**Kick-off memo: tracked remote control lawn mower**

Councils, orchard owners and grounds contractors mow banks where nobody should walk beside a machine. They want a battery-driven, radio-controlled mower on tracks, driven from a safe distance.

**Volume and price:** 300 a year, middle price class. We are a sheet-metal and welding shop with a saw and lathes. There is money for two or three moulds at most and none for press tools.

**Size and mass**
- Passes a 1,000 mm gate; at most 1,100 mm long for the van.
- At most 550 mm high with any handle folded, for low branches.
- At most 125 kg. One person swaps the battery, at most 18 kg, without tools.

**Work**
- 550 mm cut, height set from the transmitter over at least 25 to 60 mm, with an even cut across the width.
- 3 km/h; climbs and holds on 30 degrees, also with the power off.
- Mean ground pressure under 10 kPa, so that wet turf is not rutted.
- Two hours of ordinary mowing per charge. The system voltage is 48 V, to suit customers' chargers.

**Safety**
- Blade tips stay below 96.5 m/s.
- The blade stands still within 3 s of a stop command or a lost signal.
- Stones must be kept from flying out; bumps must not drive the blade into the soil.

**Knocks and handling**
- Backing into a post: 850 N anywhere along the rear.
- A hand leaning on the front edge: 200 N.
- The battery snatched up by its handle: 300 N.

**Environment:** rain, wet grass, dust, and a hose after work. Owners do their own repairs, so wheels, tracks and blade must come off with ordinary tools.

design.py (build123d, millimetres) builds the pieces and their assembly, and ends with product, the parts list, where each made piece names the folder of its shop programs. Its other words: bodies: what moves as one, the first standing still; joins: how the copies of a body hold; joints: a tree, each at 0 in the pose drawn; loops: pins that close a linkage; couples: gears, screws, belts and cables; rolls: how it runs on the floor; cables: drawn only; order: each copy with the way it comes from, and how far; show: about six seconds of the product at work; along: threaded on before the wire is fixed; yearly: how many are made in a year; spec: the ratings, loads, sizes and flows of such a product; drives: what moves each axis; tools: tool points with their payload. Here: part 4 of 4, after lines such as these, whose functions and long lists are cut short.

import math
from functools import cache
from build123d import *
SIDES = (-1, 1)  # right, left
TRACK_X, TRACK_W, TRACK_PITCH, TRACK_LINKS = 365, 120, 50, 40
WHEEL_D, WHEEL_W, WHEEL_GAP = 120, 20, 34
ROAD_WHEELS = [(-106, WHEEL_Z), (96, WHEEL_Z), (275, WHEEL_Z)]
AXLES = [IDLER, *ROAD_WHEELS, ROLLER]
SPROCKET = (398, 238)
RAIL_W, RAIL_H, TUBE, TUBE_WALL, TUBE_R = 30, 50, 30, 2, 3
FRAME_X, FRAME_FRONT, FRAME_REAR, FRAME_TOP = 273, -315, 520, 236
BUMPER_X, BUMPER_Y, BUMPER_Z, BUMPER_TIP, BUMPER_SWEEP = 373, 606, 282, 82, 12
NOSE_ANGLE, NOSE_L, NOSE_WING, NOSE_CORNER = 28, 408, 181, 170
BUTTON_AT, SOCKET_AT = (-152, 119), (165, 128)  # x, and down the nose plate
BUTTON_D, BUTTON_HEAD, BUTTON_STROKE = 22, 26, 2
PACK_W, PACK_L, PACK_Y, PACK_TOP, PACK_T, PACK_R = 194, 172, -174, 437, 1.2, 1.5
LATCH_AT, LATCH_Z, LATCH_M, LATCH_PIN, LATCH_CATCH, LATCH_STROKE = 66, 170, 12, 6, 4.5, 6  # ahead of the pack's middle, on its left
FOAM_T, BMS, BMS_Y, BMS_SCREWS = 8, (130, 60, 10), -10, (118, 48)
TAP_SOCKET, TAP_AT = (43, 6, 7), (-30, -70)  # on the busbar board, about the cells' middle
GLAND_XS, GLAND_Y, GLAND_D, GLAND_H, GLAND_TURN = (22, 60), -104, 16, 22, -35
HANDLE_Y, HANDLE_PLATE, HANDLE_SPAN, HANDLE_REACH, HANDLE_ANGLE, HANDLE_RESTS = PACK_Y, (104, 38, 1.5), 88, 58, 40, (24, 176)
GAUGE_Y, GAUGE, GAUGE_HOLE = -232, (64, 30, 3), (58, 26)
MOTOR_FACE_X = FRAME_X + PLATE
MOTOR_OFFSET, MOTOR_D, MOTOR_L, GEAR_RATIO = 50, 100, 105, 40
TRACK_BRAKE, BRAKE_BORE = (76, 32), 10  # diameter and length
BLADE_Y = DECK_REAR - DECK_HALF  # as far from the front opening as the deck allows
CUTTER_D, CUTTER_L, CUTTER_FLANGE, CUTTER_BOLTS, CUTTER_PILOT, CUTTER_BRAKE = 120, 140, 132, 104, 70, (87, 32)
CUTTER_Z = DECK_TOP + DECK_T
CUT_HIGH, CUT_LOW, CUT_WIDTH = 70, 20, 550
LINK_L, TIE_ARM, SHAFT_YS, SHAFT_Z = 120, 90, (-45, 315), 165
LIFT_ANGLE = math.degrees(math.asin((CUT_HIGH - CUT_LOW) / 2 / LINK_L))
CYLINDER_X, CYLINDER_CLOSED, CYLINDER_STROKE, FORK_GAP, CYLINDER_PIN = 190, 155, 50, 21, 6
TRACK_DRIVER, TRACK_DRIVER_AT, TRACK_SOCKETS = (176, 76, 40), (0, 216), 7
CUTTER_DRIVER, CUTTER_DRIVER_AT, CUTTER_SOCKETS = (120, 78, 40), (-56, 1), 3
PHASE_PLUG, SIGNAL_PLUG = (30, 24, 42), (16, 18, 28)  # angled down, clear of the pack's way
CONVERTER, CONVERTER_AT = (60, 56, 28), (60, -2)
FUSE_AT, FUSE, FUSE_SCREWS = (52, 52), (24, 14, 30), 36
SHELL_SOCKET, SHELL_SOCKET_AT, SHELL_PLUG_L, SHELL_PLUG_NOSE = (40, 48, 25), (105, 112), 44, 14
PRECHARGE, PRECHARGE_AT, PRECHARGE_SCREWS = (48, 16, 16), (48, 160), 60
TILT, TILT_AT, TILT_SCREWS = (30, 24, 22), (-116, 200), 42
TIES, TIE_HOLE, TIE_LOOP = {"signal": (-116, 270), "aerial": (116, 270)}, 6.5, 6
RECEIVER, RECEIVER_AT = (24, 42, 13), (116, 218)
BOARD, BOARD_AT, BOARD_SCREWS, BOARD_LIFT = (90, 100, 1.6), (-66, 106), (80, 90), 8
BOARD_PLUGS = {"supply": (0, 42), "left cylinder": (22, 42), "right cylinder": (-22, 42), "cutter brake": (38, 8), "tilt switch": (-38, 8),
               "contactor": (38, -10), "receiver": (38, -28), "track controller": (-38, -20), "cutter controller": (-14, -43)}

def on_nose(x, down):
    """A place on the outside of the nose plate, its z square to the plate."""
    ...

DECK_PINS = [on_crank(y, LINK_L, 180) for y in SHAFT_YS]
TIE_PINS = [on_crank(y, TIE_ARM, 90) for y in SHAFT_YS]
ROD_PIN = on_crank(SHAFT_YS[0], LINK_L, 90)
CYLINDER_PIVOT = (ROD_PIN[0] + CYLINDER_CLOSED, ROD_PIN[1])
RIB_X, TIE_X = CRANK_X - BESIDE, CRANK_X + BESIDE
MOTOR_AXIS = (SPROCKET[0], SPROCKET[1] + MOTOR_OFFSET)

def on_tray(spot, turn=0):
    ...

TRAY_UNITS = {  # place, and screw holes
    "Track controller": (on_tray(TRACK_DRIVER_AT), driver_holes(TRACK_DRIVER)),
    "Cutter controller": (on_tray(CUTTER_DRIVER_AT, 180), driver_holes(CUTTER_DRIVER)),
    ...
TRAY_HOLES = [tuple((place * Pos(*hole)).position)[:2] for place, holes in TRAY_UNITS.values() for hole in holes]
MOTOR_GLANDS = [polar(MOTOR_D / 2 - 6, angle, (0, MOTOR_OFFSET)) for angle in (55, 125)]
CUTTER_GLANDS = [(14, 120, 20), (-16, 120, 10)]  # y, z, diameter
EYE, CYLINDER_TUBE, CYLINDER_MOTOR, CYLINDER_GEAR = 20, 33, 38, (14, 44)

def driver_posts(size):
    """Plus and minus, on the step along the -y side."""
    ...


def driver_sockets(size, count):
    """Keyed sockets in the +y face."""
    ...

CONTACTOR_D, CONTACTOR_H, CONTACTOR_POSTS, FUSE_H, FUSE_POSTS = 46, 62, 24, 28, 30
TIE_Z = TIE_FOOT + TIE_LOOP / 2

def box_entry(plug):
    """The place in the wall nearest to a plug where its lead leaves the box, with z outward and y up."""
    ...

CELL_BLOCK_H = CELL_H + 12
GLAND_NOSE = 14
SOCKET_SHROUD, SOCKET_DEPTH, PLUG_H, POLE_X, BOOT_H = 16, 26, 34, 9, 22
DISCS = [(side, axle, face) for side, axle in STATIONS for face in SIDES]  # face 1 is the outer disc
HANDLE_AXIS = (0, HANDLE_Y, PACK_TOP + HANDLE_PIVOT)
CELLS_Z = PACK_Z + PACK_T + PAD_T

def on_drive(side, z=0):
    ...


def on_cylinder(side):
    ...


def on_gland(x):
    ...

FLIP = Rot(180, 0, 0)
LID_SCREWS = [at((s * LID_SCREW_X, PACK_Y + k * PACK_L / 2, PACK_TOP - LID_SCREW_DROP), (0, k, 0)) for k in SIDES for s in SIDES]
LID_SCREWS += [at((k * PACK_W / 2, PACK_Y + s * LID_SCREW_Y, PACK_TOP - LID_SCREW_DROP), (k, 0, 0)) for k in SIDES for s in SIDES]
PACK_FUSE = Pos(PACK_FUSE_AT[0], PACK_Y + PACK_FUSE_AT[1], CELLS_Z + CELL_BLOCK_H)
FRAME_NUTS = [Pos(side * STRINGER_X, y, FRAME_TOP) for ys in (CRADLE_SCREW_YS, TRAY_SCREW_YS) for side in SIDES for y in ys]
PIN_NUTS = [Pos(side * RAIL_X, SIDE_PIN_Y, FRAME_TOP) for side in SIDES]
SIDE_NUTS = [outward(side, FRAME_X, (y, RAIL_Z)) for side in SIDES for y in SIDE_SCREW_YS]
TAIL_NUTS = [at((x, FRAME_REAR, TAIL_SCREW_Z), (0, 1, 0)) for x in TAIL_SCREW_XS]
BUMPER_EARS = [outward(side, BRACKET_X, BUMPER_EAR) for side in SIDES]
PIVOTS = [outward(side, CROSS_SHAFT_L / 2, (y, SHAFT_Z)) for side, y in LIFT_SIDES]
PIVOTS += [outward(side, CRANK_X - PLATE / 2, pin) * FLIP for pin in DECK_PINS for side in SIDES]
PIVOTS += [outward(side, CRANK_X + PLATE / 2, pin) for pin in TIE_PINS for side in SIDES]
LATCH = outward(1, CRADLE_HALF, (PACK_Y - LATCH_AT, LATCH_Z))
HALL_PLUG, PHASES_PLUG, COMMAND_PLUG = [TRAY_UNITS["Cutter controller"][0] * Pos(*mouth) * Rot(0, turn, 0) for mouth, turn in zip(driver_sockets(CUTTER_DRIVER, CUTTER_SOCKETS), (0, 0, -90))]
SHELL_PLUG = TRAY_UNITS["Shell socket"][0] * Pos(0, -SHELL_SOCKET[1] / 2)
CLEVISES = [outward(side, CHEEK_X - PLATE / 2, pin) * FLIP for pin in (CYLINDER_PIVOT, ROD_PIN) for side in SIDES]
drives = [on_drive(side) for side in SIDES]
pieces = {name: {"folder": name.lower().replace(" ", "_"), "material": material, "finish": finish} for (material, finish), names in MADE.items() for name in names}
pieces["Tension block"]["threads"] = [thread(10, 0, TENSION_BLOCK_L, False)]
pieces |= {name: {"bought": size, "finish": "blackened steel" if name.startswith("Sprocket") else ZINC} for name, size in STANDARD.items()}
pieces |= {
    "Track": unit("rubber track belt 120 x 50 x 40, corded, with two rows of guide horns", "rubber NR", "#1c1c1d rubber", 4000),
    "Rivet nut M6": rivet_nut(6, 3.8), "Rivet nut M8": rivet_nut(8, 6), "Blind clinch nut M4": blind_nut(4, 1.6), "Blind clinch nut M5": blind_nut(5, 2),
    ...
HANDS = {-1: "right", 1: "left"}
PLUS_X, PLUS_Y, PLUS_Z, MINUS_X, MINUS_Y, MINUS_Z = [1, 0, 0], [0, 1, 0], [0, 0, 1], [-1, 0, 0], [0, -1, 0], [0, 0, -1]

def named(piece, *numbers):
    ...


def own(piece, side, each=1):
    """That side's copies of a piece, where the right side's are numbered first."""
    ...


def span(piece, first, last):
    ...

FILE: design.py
def disc_name(side, axle, face):
    return f"{HANDS[side]} {('idler', 'wheel 1', 'wheel 2', 'wheel 3', 'roller')[AXLES.index(axle)]} {'outer' if face > 0 else 'inner'}"


def hinge(name, on, yz, x=0, **more):
    """A hinge across the machine; it moves the body of its own name unless told otherwise."""
    return {"name": name, "type": "hinge", "on": on, "moves": name, "at": [x, *yz], "axis": PLUS_X} | more


def way_of(place):
    return [round(v, 4) for v in Plane(place).z_dir]


NOSE_OUT, NOSE_IN = way_of(on_nose(0, 0)), way_of(on_nose(0, 0) * FLIP)
bodies = {
    "frame": ["Frame rail-1"],
    "front crank": ["Cross shaft-1", *span("Front crank", 1, 2), *span("Crank cheek", 1, 2), *named("Pivot screw", 1, 2, 5, 6, 9, 10), *named("Pivot nut", 1, 2, 5, 6), *named("Clevis pin", 3, 4), *named("Clevis clip", 3, 4)],
    "rear crank": ["Cross shaft-2", *span("Rear crank", 1, 2), *named("Pivot screw", 3, 4, 7, 8, 11, 12), *named("Pivot nut", 3, 4, 7, 8)],
    "deck": ["Deck-1", "Motor channel-1", *span("Deck rib", 1, 2), *span("Deck skid", 1, 2), *span("Pivot bush", 5, 8), "Debris flap-1", "Flap strip-1", *span("Flap screw with thread lock", 1, 5),
             "Cutter motor case-1", "Cutter motor stator-1", "Cutter lower bearing-1", "Cutter upper bearing-1", "Cutter brake-1", *span("Cutter bolt", 1, 4)],
    "blade": ["Cutter motor rotor-1", "Cutter brake disc-1", "Cutter key-1", "Blade adapter-1", "Friction washer-1", "Blade-1", "Blade disc spring-1", "Blade washer-1", "Blade bolt with thread lock-1"],
    "latch": ["Pack latch pin-1"],
    "handle": ["Handle bail-1", "Handle grip-1"],
    "button": ["Power button cap-1"],
}
joints = [
    hinge("lift", "frame", (SHAFT_YS[0], SHAFT_Z), moves="front crank", range=[0, round(2 * LIFT_ANGLE, 1)]),
    hinge("rear crank", "frame", (SHAFT_YS[1], SHAFT_Z)),
    hinge("deck", "front crank", DECK_PINS[0]),
    {"name": "blade", "type": "hinge", "on": "deck", "moves": "blade", "at": [0, BLADE_Y, CUT_HIGH], "axis": MINUS_Z},
    hinge("handle", "frame", HANDLE_AXIS[1:], range=[rest - HANDLE_ANGLE for rest in HANDLE_RESTS], holds_by="posed"),  # free on its pivot; let go, it falls onto the glands or the charge gauge
    {"name": "button", "type": "slide", "on": "frame", "moves": "button", "at": list(on_nose(*BUTTON_AT).position), "axis": NOSE_IN, "range": [0, BUTTON_STROKE], "holds_by": ["Power button-1", "Power button cap-1"]},
    {"name": "latch", "type": "slide", "on": "frame", "moves": "latch", "at": list(LATCH.position), "axis": PLUS_X, "range": [0, LATCH_STROKE], "holds_by": ["Pack latch-1", "Pack latch pin-1"]},
]
loops = [{"between": ["deck", "rear crank"], "at": [0, *DECK_PINS[1]], "axis": PLUS_X}]
couples, drives = [], []
for side, hand in HANDS.items():
    n = 1 + (side > 0)
    bodies[f"{hand} sprocket"] = [copy for piece, each in (("Track gearbox output", 1), ("Sprocket key", 1), ("Hub boss", 1), ("Hub plate", 1), ("Sprocket", 1), ("Sprocket sleeve", 4),
                                                           ("Sprocket washer", 4), ("Sprocket bolt", 4), ("Sprocket nut", 4), ("Hub washer", 1), ("Hub nut", 1)) for copy in own(piece, side, each)]
    bodies[f"{hand} sprocket"] += span("Sprocket washer", 5 + 4 * n, 8 + 4 * n)
    bodies[f"{hand} rotor"] = own("Track motor rotor", side) + own("Track brake disc", side)
    bodies[f"{hand} tie bar"] = own("Tie bar", side) + named("Pivot bush", 8 + n, 10 + n)
    bodies[f"{hand} cylinder"] = own("Lift cylinder housing", side) + own("Lift cylinder motor", side)
    bodies[f"{hand} rod"] = own("Lift cylinder rod", side)
    joints += [
        hinge(f"{hand} sprocket", "frame", SPROCKET, side * TRACK_X),
        hinge(f"{hand} rotor", "frame", MOTOR_AXIS, side * MOTOR_FACE_X),
        hinge(f"{hand} tie bar", "front crank", TIE_PINS[0], side * TIE_X),
        hinge(f"{hand} cylinder", "frame", CYLINDER_PIVOT, side * CYLINDER_X),
        {"name": f"{hand} rod", "type": "slide", "on": f"{hand} cylinder", "moves": f"{hand} rod", "at": [side * CYLINDER_X, *CYLINDER_PIVOT], "axis": MINUS_Y, "range": [0, CYLINDER_STROKE]},
    ]
    loops += [{"between": [f"{hand} tie bar", "rear crank"], "at": [side * TIE_X, *TIE_PINS[1]], "axis": PLUS_X},
              {"between": [f"{hand} rod", "front crank"], "at": [side * CYLINDER_X, *ROD_PIN], "axis": PLUS_X}]  # the deck's weight keeps the pin at the end of its slot
    couples.append({"follows": f"{hand} rotor", "drive": f"{hand} sprocket", "ratio": -GEAR_RATIO, "between": [f"Track motor rotor-{n}", f"Track gearbox output-{n}"], "unit": True})
    drives.append({"joint": f"{hand} sprocket", "by": [f"Track motor stator-{n}", f"Track motor rotor-{n}"], "rated": 40, "peak": 100, "speed": 450, "brake": True})
for k, (side, axle, face) in enumerate(DISCS, 1):
    name = disc_name(side, axle, face)
    bodies[name] = [f"Wheel disc-{k}", f"Wheel bearing outer ring-{k}", f"Wheel circlip-{k}"]
    joints.append(hinge(name, "frame", axle, side * (TRACK_X + face * (WHEEL_GAP + WHEEL_W) / 2)))
    couples.append({"follows": name, "drive": f"{HANDS[side]} sprocket", "between": [f"Wheel disc-{k}", *own("Sprocket", side)], "belt": own("Track", side)[0]})
drives += [
    {"joint": "lift", "by": ["Lift cylinder housing-1", "Lift cylinder rod-1"], "rated": 350, "peak": 350, "speed": 2.9, "brake": True},  # both cylinders as one drive, 1500 N each on a 120 mm arm, held by their self-locking screws
    {"joint": "blade", "by": ["Cutter motor stator-1", "Cutter motor rotor-1"], "rated": 6, "peak": 12, "speed": 15000, "brake": True},  # 2500 rpm at rated load; its winding allows at most 3300 rpm on a full pack: 95 m/s at the tips
]


def joined(kind, *pairs):
    """Each copy of the first list is joined to each of the second."""
    return [[a, b, kind] for first, second in pairs for a in first for b in second]


def paired(kind, firsts, seconds):
    return [[a, b, kind] for a, b in zip(firsts, seconds, strict=True)]


def past_tray(piece, *numbers):
    """Copies of a fastener, counted on from those on the tray."""
    return named(piece, *[len(TRAY_HOLES) + n for n in numbers])


CLINCH_NUT, PAN_SCREW = "Clinch nut M4", "Pan screw with nylon patch"
rails, stringers = span("Frame rail", 1, 2), span("Stringer", 1, 2)
joins = joined(  # MIG fillets on the frame, deck and cranks; TIG on the shell and the pack
    "weld", (rails, ["Nose beam-1", "Tail beam-1", "Cross tube-1"]), (stringers, ["Nose beam-1", "Cross tube-1"]), (span("Cylinder lug", 1, 4), ["Cross tube-1"]),
    (["Bumper bar-1"], [*span("Bumper tip", 1, 2), "Right bumper bracket-1", "Left bumper bracket-1"]),
    (["Cross shaft-1"], span("Front crank", 1, 2) + span("Crank cheek", 1, 2)), (["Cross shaft-2"], span("Rear crank", 1, 2)),
    (["Deck-1"], ["Motor channel-1", *span("Deck rib", 1, 2), *span("Deck skid", 1, 2)]), (["Motor channel-1"], span("Deck rib", 1, 2)),
    (["Shell top-1", "Nose plate-1"], [*span("Shell shoulder", 1, 2), "Right shell side-1", "Left shell side-1"]), (["Shell top-1"], ["Nose plate-1"]),
    (["Battery cradle-1"], span("Cradle end", 1, 2)), (["Pack wall-1"], ["Pack wall-2"]), (["Pack floor-1"], span("Pack wall", 1, 2)))
for side in SIDES:
    n = 1 + (side > 0)
    joins += joined("weld", (own("Frame rail", side), own("Outrigger", side, 2) + own("Motor plate", side) + named("Shaft hanger", n, n + 2)),
                    (own("Track plate", side), own("Outrigger", side, 2) + own("Tension block", side) + own("Cover standoff", side, 6)),
                    (own("Outrigger gusset", side), own("Outrigger", side, 2)[:1] + own("Track plate", side)), (own("Hub boss", side), own("Hub plate", side)),
                    (own("Motor plate", side), own("Motor shroud", side)), (own("Pack wall", side), own("Latch cup", side)),
                    (own("Front crank", side), named("Pivot nut", n, n + 4)), (own("Rear crank", side), named("Pivot nut", n + 2, n + 6)))
joins += paired("crimp", span("Rivet nut M6", 1, 17), named("Stringer", 1, 1, 2, 2, 1, 1, 2, 2) + named("Frame rail", 1, 2, 1, 1, 2, 2) + ["Tail beam-1"] * 3)
joins += joined("crimp", (span("Rivet nut M8", 1, 2), ["Tail beam-1"]))
joins += paired("press", span("Wheel bearing outer ring", 1, 20), span("Wheel disc", 1, 20))
joins += paired("press", span("Pivot bush", 1, 12), span("Shaft hanger", 1, 4) + named("Deck rib", 1, 2, 1, 2) + named("Tie bar", 1, 2, 1, 2))
# clinch nuts are pressed until the sheet flows into a groove under their knurl; their shanks are drawn plain
joins += joined("press", (span(CLINCH_NUT, 1, len(TRAY_HOLES)), ["Electronics tray-1"]), (past_tray(CLINCH_NUT, 1, 2), ["Nose plate-1"]), (span("Blind clinch nut M5", 1, 4), ["Shell top-1"]),
                (past_tray(CLINCH_NUT, 3, 4, 7, 8), ["Pack wall-1"]), (past_tray(CLINCH_NUT, 5, 6, 9, 10), ["Pack wall-2"]), (span("Blind clinch nut M4", 1, 4), ["Pack lid-1"]))
joins += paired("press", ["Power plug-1", "Shell plug-1"], ["Power socket-1", "Shell socket-1"])  # they are plugged by hand and held by their contact springs
joins += paired("glue", span("Pack buffer", 3, 4), span("Cradle end", 1, 2))
joins += joined("glue", (["Floor pad-1", *span("Pack buffer", 1, 2)], ["Battery cradle-1"]), (["Floor pad-2"], ["Pack floor-1"]), (["Lid gasket-1", *span("Lid pad", 1, 2)], ["Pack lid-1"]), (["Hatch gasket-1"], ["Shell top-1"]),
                (span("Cell pad", 1, 2), ["Pack wall-1"]), (span("Cell pad", 3, 4), ["Pack wall-2"]), (["Receiver-1"], ["Electronics tray-1"]), (["Aerial-1"], ["Tail beam-1"]))
joins += joined("snap", (["Charge gauge-1"], ["Pack lid-1"]), (span("Cable tie", 1, len(TIES)), ["Electronics tray-1"])) + joined("rests", (["Pack floor-1"], ["Floor pad-1"]))  # the buffers steady the pack, and the latch keeps it in if the mower rolls over


def put(copies, way=None, travel=60, **more):
    return {"put": copies} | ({"from": way, "travel": travel} if way else {}) | more


def group(name, steps, way, travel):
    return [{"group": name, "steps": steps}, put([f"@{name}"], way, travel)]

def both(piece, each=1, travel=60, inward=False):
    """One step a side, each from its own outside, or from the middle of the machine."""
    return [put(own(piece, side, each), [-side if inward else side, 0, 0], travel) for side in SIDES]


def each_along(piece, first, places, travel, turn=1):
    """Copies that go in against their own z, gathered by direction."""
    ways = {}
    for k, place in enumerate(places, first):
        ways.setdefault(tuple(turn * v + 0 for v in way_of(place)), []).append(f"{piece}-{k}")
    return [put(names, list(way), travel) for way, names in ways.items()]


def wheels(face):
    """The ten discs on one face of the tracks, each with its bearing, cap and nut."""
    steps = []
    for k, (side, axle, _) in [(k, disc) for k, disc in enumerate(DISCS, 1) if disc[2] == face]:
        out = [side * face, 0, 0]
        steps += group(disc_name(side, axle, face), [put([f"Wheel disc-{k}"]), put([f"Wheel bearing outer ring-{k}", f"Wheel bearing inner ring-{k}"], out, 25), put([f"Wheel circlip-{k}"], out, 15)], out, 45)
        steps += [put([f"Axle cap-{k}"], out, 30), put([f"Axle nut-{k}"], out, 25)]
    return steps


# the chassis is welded, coated, and given its rivet nuts and bushes
order = [put(["Cross tube-1"]), *both("Frame rail"), put(stringers, PLUS_Z), put(["Nose beam-1"], MINUS_Y), put(["Tail beam-1"], PLUS_Y), put(span("Cylinder lug", 1, 4), PLUS_Z),
         put(span("Shaft hanger", 1, 4), MINUS_Z, 90), *both("Motor plate"), *both("Motor shroud", inward=True), *both("Outrigger", 2), *both("Track plate"), put(span("Outrigger gusset", 1, 2), MINUS_Y, 20),
         *both("Tension block"), *both("Cover standoff", 6), *each_along("Rivet nut M6", 1, FRAME_NUTS + PIN_NUTS + SIDE_NUTS + TAIL_NUTS, 30), put(span("Rivet nut M8", 1, 2), PLUS_Y, 30),
         *each_along("Pivot bush", 1, PIVOTS[:4], 20, -1)]
# axles and inner discs; a key in its socket holds each axle while the inner nut is tightened
order += both("Wheel axle", 5, 130) + both("Tension slider", inward=True) + both("Wheel spacer", 5, 58, inward=True)
for side, hand in HANDS.items():
    order += [{"group": f"{hand} tensioner", "steps": [put(own("Tension screw", side)), put(own("Tension jam nut", side), MINUS_Y, 70)]}, put([f"@{hand} tensioner"], path=[[0, 46, 0], [side * 90, 0, 0]])]
order += wheels(-1)
# the lift's linkage, while the holes in the track plates and motor plates are open
order += group("front crank", [put(["Cross shaft-1"]), *both("Crank cheek", 1, 80), *both("Front crank"), *both("Pivot nut", 1, 10), put(named("Pivot nut", 5, 6), PLUS_Y, 40)], MINUS_Z, 320)
order += group("rear crank", [put(["Cross shaft-2"]), *both("Rear crank"), put(named("Pivot nut", 3, 4, 7, 8), PLUS_Z, 40)], MINUS_Z, 300)
order += each_along("Pivot screw", 1, PIVOTS[:4], 30)
for side, hand in HANDS.items():
    n = 1 + (side > 0)
    order += group(f"{hand} tie bar", [put(own("Tie bar", side)), put(named("Pivot bush", 8 + n, 10 + n), [-side, 0, 0], 20)], PLUS_Z, 150)
order += each_along("Pivot screw", 9, PIVOTS[8:], 30)
# drives; each track slides on from the side, its horns between the sprocket's teeth, and the outer discs follow it
for side, hand in HANDS.items():
    n, out, inward = 1 + (side > 0), [side, 0, 0], [-side, 0, 0]
    order += [put([copy for piece, each in (("Track gearbox and motor case", 1), ("Track motor stator", 1), ("Track motor rotor", 1), ("Track motor bearing", 2), ("Track gearbox output", 1),
                                            ("Gearbox bearing", 2), ("Gearbox seal", 1), ("Track brake", 1), ("Track brake disc", 1)) for copy in own(piece, side, each)], out, 300),
              put(own("Gearbox screw", side, 4), out, 150), put(own("Gearbox nut", side, 4)[:2], path=[[-side * 25, 0, 0], [0, 0, -160]]), put(own("Gearbox nut", side, 4)[2:], inward, 40),
              put(own("Sprocket key", side), [0, side, 0], 20)]
    order += group(f"{hand} sprocket", [put(own("Hub boss", side)), put(own("Hub plate", side), out, 20), put(own("Sprocket", side), inward), put(own("Sprocket sleeve", side, 4), inward, 30),
                                        put(own("Sprocket washer", side, 4), out, 20), put(own("Sprocket bolt", side, 4), out, 50), put(span("Sprocket washer", 5 + 4 * n, 8 + 4 * n), inward, 40),
                                        put(own("Sprocket nut", side, 4), inward, 40)], out, 100)
    order += [put(own("Hub washer", side), out, 30), put(own("Hub nut", side), out, 30), put(own("Track", side), out, 130)]
order += wheels(1)
# deck and cylinders
order += group("deck", [
    put(["Deck-1"]), put(["Motor channel-1"], PLUS_Z), put(span("Deck rib", 1, 2), PLUS_Z), put(span("Deck skid", 1, 2), MINUS_Z), *each_along("Pivot bush", 5, PIVOTS[4:8], 20, -1),
    put(["Debris flap-1"], MINUS_Z), put(["Flap strip-1"], MINUS_Z), put(span("Flap screw with thread lock", 1, 5), MINUS_Y, 20),
    put(["Cutter motor case-1", "Cutter motor stator-1", "Cutter motor rotor-1", "Cutter lower bearing-1", "Cutter upper bearing-1", "Cutter brake-1", "Cutter brake disc-1"], PLUS_Z, 150),
    put(span("Cutter bolt", 1, 4), MINUS_Z)], MINUS_Z, 320)
order += [put(named("Pivot screw", 5 + (side > 0), 7 + (side > 0)), path=[[-side * 90, 0, 0], [0, 40, 0], [0, 0, 250]]) for side in SIDES]
for side in SIDES:
    order += [put(own("Lift cylinder housing", side) + own("Lift cylinder motor", side) + own("Lift cylinder rod", side), PLUS_Z, 120)]
order += each_along("Clevis pin", 1, CLEVISES, 45) + [put(own("Clevis clip", side) + named("Clevis clip", 3 + (side > 0)), [0, -side, 0], 15) for side in SIDES]
# trays and electrics; the leads are plugged onto the board and laid in their notches before its lid goes on
order += group("cradle", [put(["Battery cradle-1"]), put(span("Cradle end", 1, 2), PLUS_Z, 140), put(["Floor pad-1", *span("Pack buffer", 1, 4)], PLUS_Z, 140)], PLUS_Z, 200)
order += [put(["Pack latch-1", "Pack latch pin-1"], path=[[80, 0, 0], [0, 0, 200]]), put(["Pack latch nut-1"], path=[[-30, 0, 0], [0, 40, 0], [0, 0, 200]])]
order += group("tray", [
    put(["Electronics tray-1"]), put(span(CLINCH_NUT, 1, len(TRAY_HOLES)), MINUS_Z, 20), put(span("Cable tie", 1, len(TIES)), PLUS_Z, 15),
    put([f"{name}-1" for name in TRAY_UNITS] + ["Cutter phase plug-1", *span("Cutter signal plug", 1, 2), "Receiver-1", "Board box-1"], PLUS_Z), put(["Control board-1"], PLUS_Z),
    put(span(PAN_SCREW, 1, len(TRAY_HOLES)) + span("Board screw with nylon patch", 1, 4), PLUS_Z), put(past_tray(PAN_SCREW, 15, 16, 17, 18), MINUS_Z, 100)], PLUS_Z, 150)
order += [put(span("Frame bolt", 1, 8), PLUS_Z, 100), put(["Aerial-1"], MINUS_Z, 30), put(span("Grommet", 1, len(BOARD_PLUGS)), PLUS_Z, 30),
          put(["Board box gasket-1"], PLUS_Z, 30), put(["Board box lid-1"], PLUS_Z, 30), put(span("Long pan screw with nylon patch", 1, 4), PLUS_Z, 30)]
# blade, after the drives have been tried without it
order += [put(["Cutter key-1"], PLUS_X, 20)] + [put([f"{name}-1"], MINUS_Z) for name in ("Blade adapter", "Friction washer", "Blade", "Blade disc spring", "Blade washer", "Blade bolt with thread lock")]
# shell, covers and bumper; the shell carries its leads, and is plugged in through the hatch
order += [put(span("Locating screw with thread lock", 1, 2), PLUS_Z, 30)]
order += group("shell", [
    put(["Shell top-1"]), put(["Nose plate-1"], MINUS_Y), put(["Right shell side-1"], MINUS_X, 200), put(["Left shell side-1"], PLUS_X, 200), *both("Shell shoulder"),
    put(span("Blind clinch nut M5", 1, 4), MINUS_Z, 20), put(past_tray(CLINCH_NUT, 1, 2), NOSE_IN, 20),
    put(["Power button-1", "Power button cap-1"], NOSE_OUT), put(["Power button nut-1"], NOSE_IN, 45), put(["Power socket-1"], NOSE_OUT), put(past_tray(PAN_SCREW, 1, 2), NOSE_OUT, 30)], PLUS_Z, 250)
order += [*both("Side screw with thread lock", 2, 200), put(span("Tail screw with thread lock", 1, 3), PLUS_Y, 40), put(["Shell plug-1", "Shell plug seal-1"], path=[[0, -SHELL_PLUG_NOSE, 0], [0, 0, 70], [-30, 40, 0], [0, 0, 80]]),
          put(["Hatch gasket-1", *span("Hatch washer", 1, 4)], PLUS_Z, 30), put(["Hatch-1"], PLUS_Z, 30), put(span("Hatch screw with thread lock", 1, 4), PLUS_Z, 30),
          put(["Right side cover-1"], MINUS_X), put(["Left side cover-1"], PLUS_X), *both("Cover washer", 3, 30), *both("Cover screw with thread lock", 3, 30)]
order += group("bumper", [put(["Bumper bar-1"]), *both("Bumper tip"), put(["Right bumper bracket-1", "Left bumper bracket-1"], MINUS_Y)], PLUS_Y, 120)
order += [put(span("Bumper bolt", 1, 2), PLUS_Y, 100), *each_along("Bumper bolt", 3, BUMPER_EARS, 40), *both("Bumper nut", 1, 18, inward=True)]
# the pack is built aside, dropped in past the latch, and plugged in
lid = [put(["Pack lid-1"]), put(span("Blind clinch nut M4", 1, 4), MINUS_Z, 30), put([*span("Lead gland", 1, 2), "Charge gauge-1"], PLUS_Z, 30),
       put(span("Gland nut", 1, 2), MINUS_Z, 30), put(["Handle plate-1", "Handle bail-1", "Handle grip-1"], PLUS_Z), put(past_tray(PAN_SCREW, 3, 4, 5, 6), PLUS_Z, 15), put(["Lid gasket-1", *span("Lid pad", 1, 2)], MINUS_Z)]
order += [{"group": "pack", "steps": [
    put(["Pack wall-1"]), put(["Pack wall-2"], PLUS_Z, 290), *both("Latch cup", 1, 20, inward=True), put(["Pack floor-1"], MINUS_Z, 20), put(["Floor pad-2"], PLUS_Z, 290), put(span("Cell pad", 1, 4), PLUS_Z, 290),
    *each_along(CLINCH_NUT, len(TRAY_HOLES) + 3, LID_SCREWS, 8, -1), put(["Cell block-1"], PLUS_Z, 290), put(["Battery protection board-1", "Pack fuse-1"], PLUS_Z),
    put(span("Long pan screw with nylon patch", 5, 8) + past_tray(PAN_SCREW, 19, 20), PLUS_Z),
    *group("lid", lid, PLUS_Z, 60), *each_along(PAN_SCREW, len(TRAY_HOLES) + 7, LID_SCREWS, 15)]}]
order += [put(["@pack"], PLUS_Z, 320, aside={"Pack latch pin-1": [LATCH_STROKE, 0, 0]}), put(["Power plug-1", "Plus boot-1", "Minus boot-1"], NOSE_OUT)]

# Supply rails, and what hangs on them
# - 48 V, 60 A at rated load (68 A on a low pack), and 136 A for seconds with all three motors at their limits, through parts rated 150 A and 16 mm2 silicone leads:
#   cells > fuse in the plus and protection board in the minus > feed-throughs > white leads > plug and socket > the shell's plug under the hatch > contactor.
#   A 16-way tap lead gives the protection board each cell's voltage; the gauge hangs behind the fuse and the board.
#   The contactor feeds the cutter controller (set to 76 A, for the motor's 12 N m; 3 x 10 mm2 and a Hall lead to the cutter motor)
#   and the dual track controller (2 x 30 A; 3 x 2.5 mm2, a Hall lead and a brake lead to each gear motor). That controller opens a brake (24 V, 0.5 A) only while it holds the motor.
# - 48 V, 3 A: the contactor's live post > 5 A fuse under the hatch > pilot contact > power button > pilot contact > converter,
#   and on through the precharge resistor and its diode to both controllers; the board waits 2 s before it shuts the contactor.
# - 24 V, 4.3 A: converter > control board. Its two bridges drive the lift cylinders (1.5 A each).
#   Behind the tilt switch, one switch holds the contactor (0.25 A) and one opens the cutter's brake (0.85 A).
# - 5 V, 0.1 A, made on the board: microcontroller and receiver. A lead to each motor controller carries enable and speed, and brings its fault back.
# - Stop: the transmitter's stop switch, a lost signal, a controller's fault, the tilt switch or the power button drops the contactor.
#   All three brakes then close by their springs, with no supply; the cutter's 4 N m stops the blade in 2.4 s.


def spot(place, *point):
    return tuple((place * Pos(*point)).position)


def lead(d, finish, *corners, end="frame"):
    """A cable along straight runs, with bends of over three diameters; its last straight lies on the body named."""
    points = [Vector(c) for c in corners]
    ways = [(b - a).normalized() for a, b in zip(points, points[1:])]
    stations = [(points[0], ways[0])]
    for corner, before, after in zip(points[1:], ways, ways[1:]):
        reach = 3.2 * d * math.tan(math.radians(before.get_angle(after)) / 2)
        stations += [(corner - before * reach, before), (corner + after * reach, after)]
    stations.append((points[-1], ways[-1]))
    if end != "frame":
        stations = stations[:-4] + [stations[-4]] * (len(stations) > 3) + stations[-2:]
    return {"d": d, "finish": f"{finish} plastic", "through": [[end if k >= len(stations) - 2 else "frame", [round(v, 1) for v in p], [round(v, 3) for v in way]] for k, (p, way) in enumerate(stations)]}


def from_board(plug, run):
    """Up from a plug on the board, and so far out through its notch."""
    header = spot(on_tray(BOARD_AT), *BOARD_PLUGS[plug], BOARD_LIFT + BOARD[2])
    outside = spot(on_tray(BOARD_AT) * box_entry(plug), 0, 0, run)
    return header, above(header, outside[2]), outside


track_plus, track_minus, *track_sockets = [spot(TRAY_UNITS["Track controller"][0], *p) for p in driver_posts(TRACK_DRIVER) + driver_sockets(TRACK_DRIVER, TRACK_SOCKETS)]
cutter_plus, cutter_minus = [spot(TRAY_UNITS["Cutter controller"][0], *p) for p in driver_posts(CUTTER_DRIVER)]
cutter_phases, cutter_hall, cutter_signal = [spot(place, 0, depth / 2, width / 2 + 2 - height) for place, (width, depth, height) in ((PHASES_PLUG, PHASE_PLUG), (HALL_PLUG, SIGNAL_PLUG), (COMMAND_PLUG, SIGNAL_PLUG))]
shell_plug = lambda x, z, run=0: spot(SHELL_PLUG, x, -SHELL_PLUG_L - run, z)
shell_socket = lambda x, z, run=0: spot(SHELL_PLUG, x, SHELL_SOCKET[1] + run, z)
precharge = lambda end, run=0: spot(TRAY_UNITS["Precharge resistor"][0], end * (PRECHARGE[0] / 2 + run), 0, 12)
tilt = lambda run: spot(TRAY_UNITS["Tilt switch"][0], 0, TILT[1] / 2 + run, 14)
contactor_out, contactor_in = [spot(TRAY_UNITS["Contactor"][0], side * CONTACTOR_POSTS / 2, 0, CONTACTOR_H) for side in SIDES]
pack_fuse_in, pack_fuse_out = [spot(PACK_FUSE, side * FUSE_POSTS / 2, 0, FUSE_H) for side in SIDES]
fuse_in, fuse_out = [spot(TRAY_UNITS["Control fuse"][0], side * 6, -FUSE[1] / 2, 10) for side in SIDES]
tie = lambda name, run, x=0, z=0: spot(on_tray(TIES[name]), x, run, TIE_Z + z)
socket_pole = lambda side, run=0: spot(on_nose(*SOCKET_AT), side * POLE_X, 0, -SOCKET_DEPTH - run)
button_out, button_in = [spot(on_nose(*BUTTON_AT), side * 5.5, 0, -37) for side in SIDES]
converter = lambda x, end: spot(on_tray(CONVERTER_AT), x, end * CONVERTER[1] / 2, 10)
receiver = lambda y, z: spot(on_tray(RECEIVER_AT), 0, y, z)
outlet = lambda x, run: spot(on_gland(x), 0, -GLAND_NOSE - run, GLAND_H + run / 7)
pole = lambda side, height: spot(on_nose(*SOCKET_AT), side * POLE_X, 0, PLUG_H + height)
cutter_gland = lambda k, run=0: (CUTTER_D / 2 + 12 + run, BLADE_Y + CUTTER_GLANDS[k][0], CUTTER_Z + CUTTER_GLANDS[k][1])
cutter_brake = lambda run: (CUTTER_BRAKE[0] / 2 + run, BLADE_Y, CUTTER_Z + CUTTER_L + 20)
tap = (TAP_AT[0], PACK_Y + TAP_AT[1], CELLS_Z + CELL_BLOCK_H + TAP_SOCKET[2])
ahead = lambda point, y: (point[0], y, point[2])
above = lambda point, z: (point[0], point[1], z)
busbars, feed_z, bms_y = CELLS_Z + CELL_BLOCK_H, PACK_TOP - 8, PACK_Y + BMS_Y + BMS[1] / 2
cables = [
    lead(7, "red", (pack_fuse_in[0], GLAND_Y + 2, busbars), ahead(pack_fuse_in, GLAND_Y - 4), pack_fuse_in),
    lead(7, "red", pack_fuse_out, (GLAND_XS[1] - 12, pack_fuse_out[1], feed_z - 4), (GLAND_XS[1], GLAND_Y, feed_z - 3)),
    lead(7, "black", (45, GLAND_Y, busbars), (45, GLAND_Y - 22, busbars + 8), (45, bms_y, busbars + 8)),
    lead(7, "black", (GLAND_XS[0], bms_y, busbars + 5), (GLAND_XS[0], GLAND_Y, busbars + 5), (GLAND_XS[0], GLAND_Y, feed_z)),
    lead(1.5, "white", tap, above(tap, busbars + 17), (tap[0], tap[1] + 13, busbars + 17), (tap[0], tap[1] + 13, busbars + 5), (tap[0], bms_y - BMS[1] - TAP_SOCKET[2] / 2, busbars + 5)),
    lead(2, "red", (-8, GAUGE_Y, PACK_TOP - 12), (-8, GAUGE_Y, busbars + 16), (-8, bms_y, busbars + 16), pack_fuse_out),
    lead(2, "black", (GLAND_XS[0], GAUGE_Y, PACK_TOP - 12), (GLAND_XS[0], GAUGE_Y, busbars + 16), (GLAND_XS[0], bms_y + 20, busbars + 16), (GLAND_XS[0], GLAND_Y, feed_z)),
    lead(9, "white", outlet(GLAND_XS[1], 0), outlet(GLAND_XS[1], 84), pole(1, 64), pole(1, 0)),
    lead(9, "white", outlet(GLAND_XS[0], 0), outlet(GLAND_XS[0], 98), pole(-1, 46), pole(-1, 0)),
    *[lead(8, colour, socket_pole(side), socket_pole(side, 24), ahead(socket_pole(side, 24), -82), shell_plug(side * POLE_X, 14, 52), shell_plug(side * POLE_X, 14)) for side, colour in ((1, "red"), (-1, "black"))],
    lead(8, "red", shell_socket(POLE_X, 14), shell_socket(POLE_X, 14, 30), ahead(contactor_in, 166), contactor_in),
    lead(8, "black", shell_socket(-POLE_X, 14), shell_socket(-POLE_X, 14, 28), (62, track_minus[1], 338), track_minus),
    lead(8, "red", contactor_out, (14, cutter_plus[1], 362), cutter_plus),
    lead(7, "red", contactor_out, (12, 110, 376), (12, 178, 366), track_plus),
    lead(8, "black", track_minus, (9, 150, 334), (9, 38, 334), (-55, 38, 334), cutter_minus),
    lead(2.5, "red", contactor_in, (78, 116, 374), (78, 70, 340), ahead(fuse_out, 70), fuse_out),
    lead(2.5, "red", fuse_in, ahead(fuse_in, 70), (fuse_in[0], 70, 350), (84, 74, 350), shell_socket(-2, 38, 12), shell_socket(-2, 21, 12), shell_socket(-2, 21)),
    *[lead(2.5, "red", start, ahead(start, -92), (start[0], -68, 366 + side * 2), (SHELL_SOCKET_AT[0] + side * 2, -68, 366 + side * 2), shell_plug(side * 2, 21, 24), shell_plug(side * 2, 21))
      for side, start in zip(SIDES, (button_in, button_out))],
    lead(2.5, "red", shell_socket(2, 21), shell_socket(2, 21, 16), shell_socket(2, 44, 16), (converter(20, 1)[0], 37, 356), ahead(converter(20, 1), 37), converter(20, 1)),
    lead(2.5, "red", shell_socket(2, 21), shell_socket(2, 21, 17), shell_socket(2, 38, 17), above(precharge(1, 12), 350), precharge(1, 12), precharge(1)),
    lead(2.5, "red", precharge(-1), precharge(-1, 22), (0, 178, 338), track_plus),
    lead(2.5, "black", converter(-14, 1), ahead(converter(-14, 1), 39), (30, 39, 342), (-62, 39, 342), cutter_minus),
    lead(5, "grey", *from_board("supply", 20), above(from_board("supply", 20)[-1], 394), (40, 186, 394), (48, -50, 394), ahead(converter(-12, -1), -50), converter(-12, -1)),
    lead(5, "grey", *from_board("contactor", 36)),
    lead(5, "grey", *from_board("tilt switch", 20), tilt(18.5), tilt(0)),
    lead(5, "grey", *from_board("receiver", 32), above(from_board("receiver", 32)[-1], 402), (24, 208, 402), receiver(-10, 78), receiver(-10, RECEIVER[2])),
    lead(3, "black", receiver(RECEIVER[1] / 2, TIE_Z), tie("aerial", 30), (14, 465, 260), (14, 465, FRAME_TOP - RAIL_H - 5), (14, FRAME_REAR - RAIL_W + 4, FRAME_TOP - RAIL_H - 5)),
    lead(5, "grey", *from_board("track controller", 28), (-156, 205, 343), tie("signal", -20), tie("signal", 42), (-70, 312, 350), (0, 312, 350), ahead(track_sockets[3], 284), track_sockets[3]),
    lead(5, "grey", *from_board("cutter controller", 19), (-150, 27, 353), (-150, *cutter_signal[1:]), cutter_signal),
    # three long runs round the cutter motor give with the lift
    lead(14, "black", cutter_phases, above(cutter_phases, 244), (122, cutter_phases[1], 240), cutter_gland(0, 50), cutter_gland(0), end="deck"),
    lead(5, "grey", cutter_hall, above(cutter_hall, 286), (98, cutter_hall[1], 270), cutter_gland(1, 26), cutter_gland(1), end="deck"),
    lead(5, "grey", *from_board("cutter brake", 26), (20, 50, 332), (20, -60, 332), (20, -60, 292), (78, -26, 286), cutter_brake(34), cutter_brake(0), end="deck"),
]
for side, hand in HANDS.items():
    power, hall = sorted((spot(on_drive(side), *gland, -MOTOR_L - 8) for gland in MOTOR_GLANDS), key=lambda p: p[1])
    brake = spot(on_drive(side), 0, MOTOR_OFFSET - 20, -MOTOR_L - TRACK_BRAKE[1])
    gland = spot(on_cylinder(side), -CYLINDER_MOTOR, 0, CYLINDER_GEAR[0] - 11)
    for d, finish, mouth, end in ((8, "black", 3, power), (5, "grey", 2, hall), (5, "grey", 1, brake)):
        start = track_sockets[3 + mouth * side]
        cables.append(lead(d, finish, start, ahead(start, 305), (start[0], *end[1:]), end))
    cables.append(lead(5, "black", *from_board(f"{hand} cylinder", 30), (side * 160, 195, 356), ahead(gland, 195), gland, end=f"{hand} cylinder"))

product = {
    "name": "Tracked remote-control lawn mower",
    "yearly": 300,
    "pieces": pieces,
    "bodies": bodies,
    "joins": joins,
    "joints": joints,
    "loops": loops,
    "couples": couples,
    "drives": drives,
    "rolls": {"along": MINUS_Y, "wheels": [[disc_name(*disc), f"Wheel disc-{k}"] for k, disc in enumerate(DISCS, 1) if disc[1] == ROAD_WHEELS[0] and disc[2] > 0],
              "driven_by": disc_name(-1, ROAD_WHEELS[0], 1)},
    "tools": [{"on": "Blade-1", "at": [0, BLADE_Y, CUT_HIGH], "payload_kg": 0}],
    "cables": cables,
    "order": order,
    "show": [
        {"move": {"lift": 22, "blade": 720}, "seconds": 1.5},
        {"move": {"right sprocket": 360, "left sprocket": 360, "blade": 2880}, "seconds": 3, "steady": True},
        {"move": {"lift": 0, "blade": 3600}, "seconds": 1.5},
    ],
    "spec": {
        "grams": 110000, "volts": 48, "use": "outdoor, vehicle",
        "watts": 2860,  # drawn at the motors' rated load; mowing takes about 800 W, which gives 2.4 hours
        "loads": [
            {"on": "Bumper bar-1", "newtons": 850, "way": MINUS_Y, "at": [0, BUMPER_Y, BUMPER_Z]},  # both tracks pushing
            {"on": "Handle plate-1", "newtons": 300, "way": PLUS_Z, "at": list(HANDLE_AXIS)},  # the pack, lifted with a jerk
            {"on": "Nose plate-1", "newtons": 200, "way": MINUS_Z, "at": list(on_nose(0, NOSE_L - 30).position)},  # a hand
            {"joint": "left sprocket", "newton_metres": 100},
        ],
    },
}
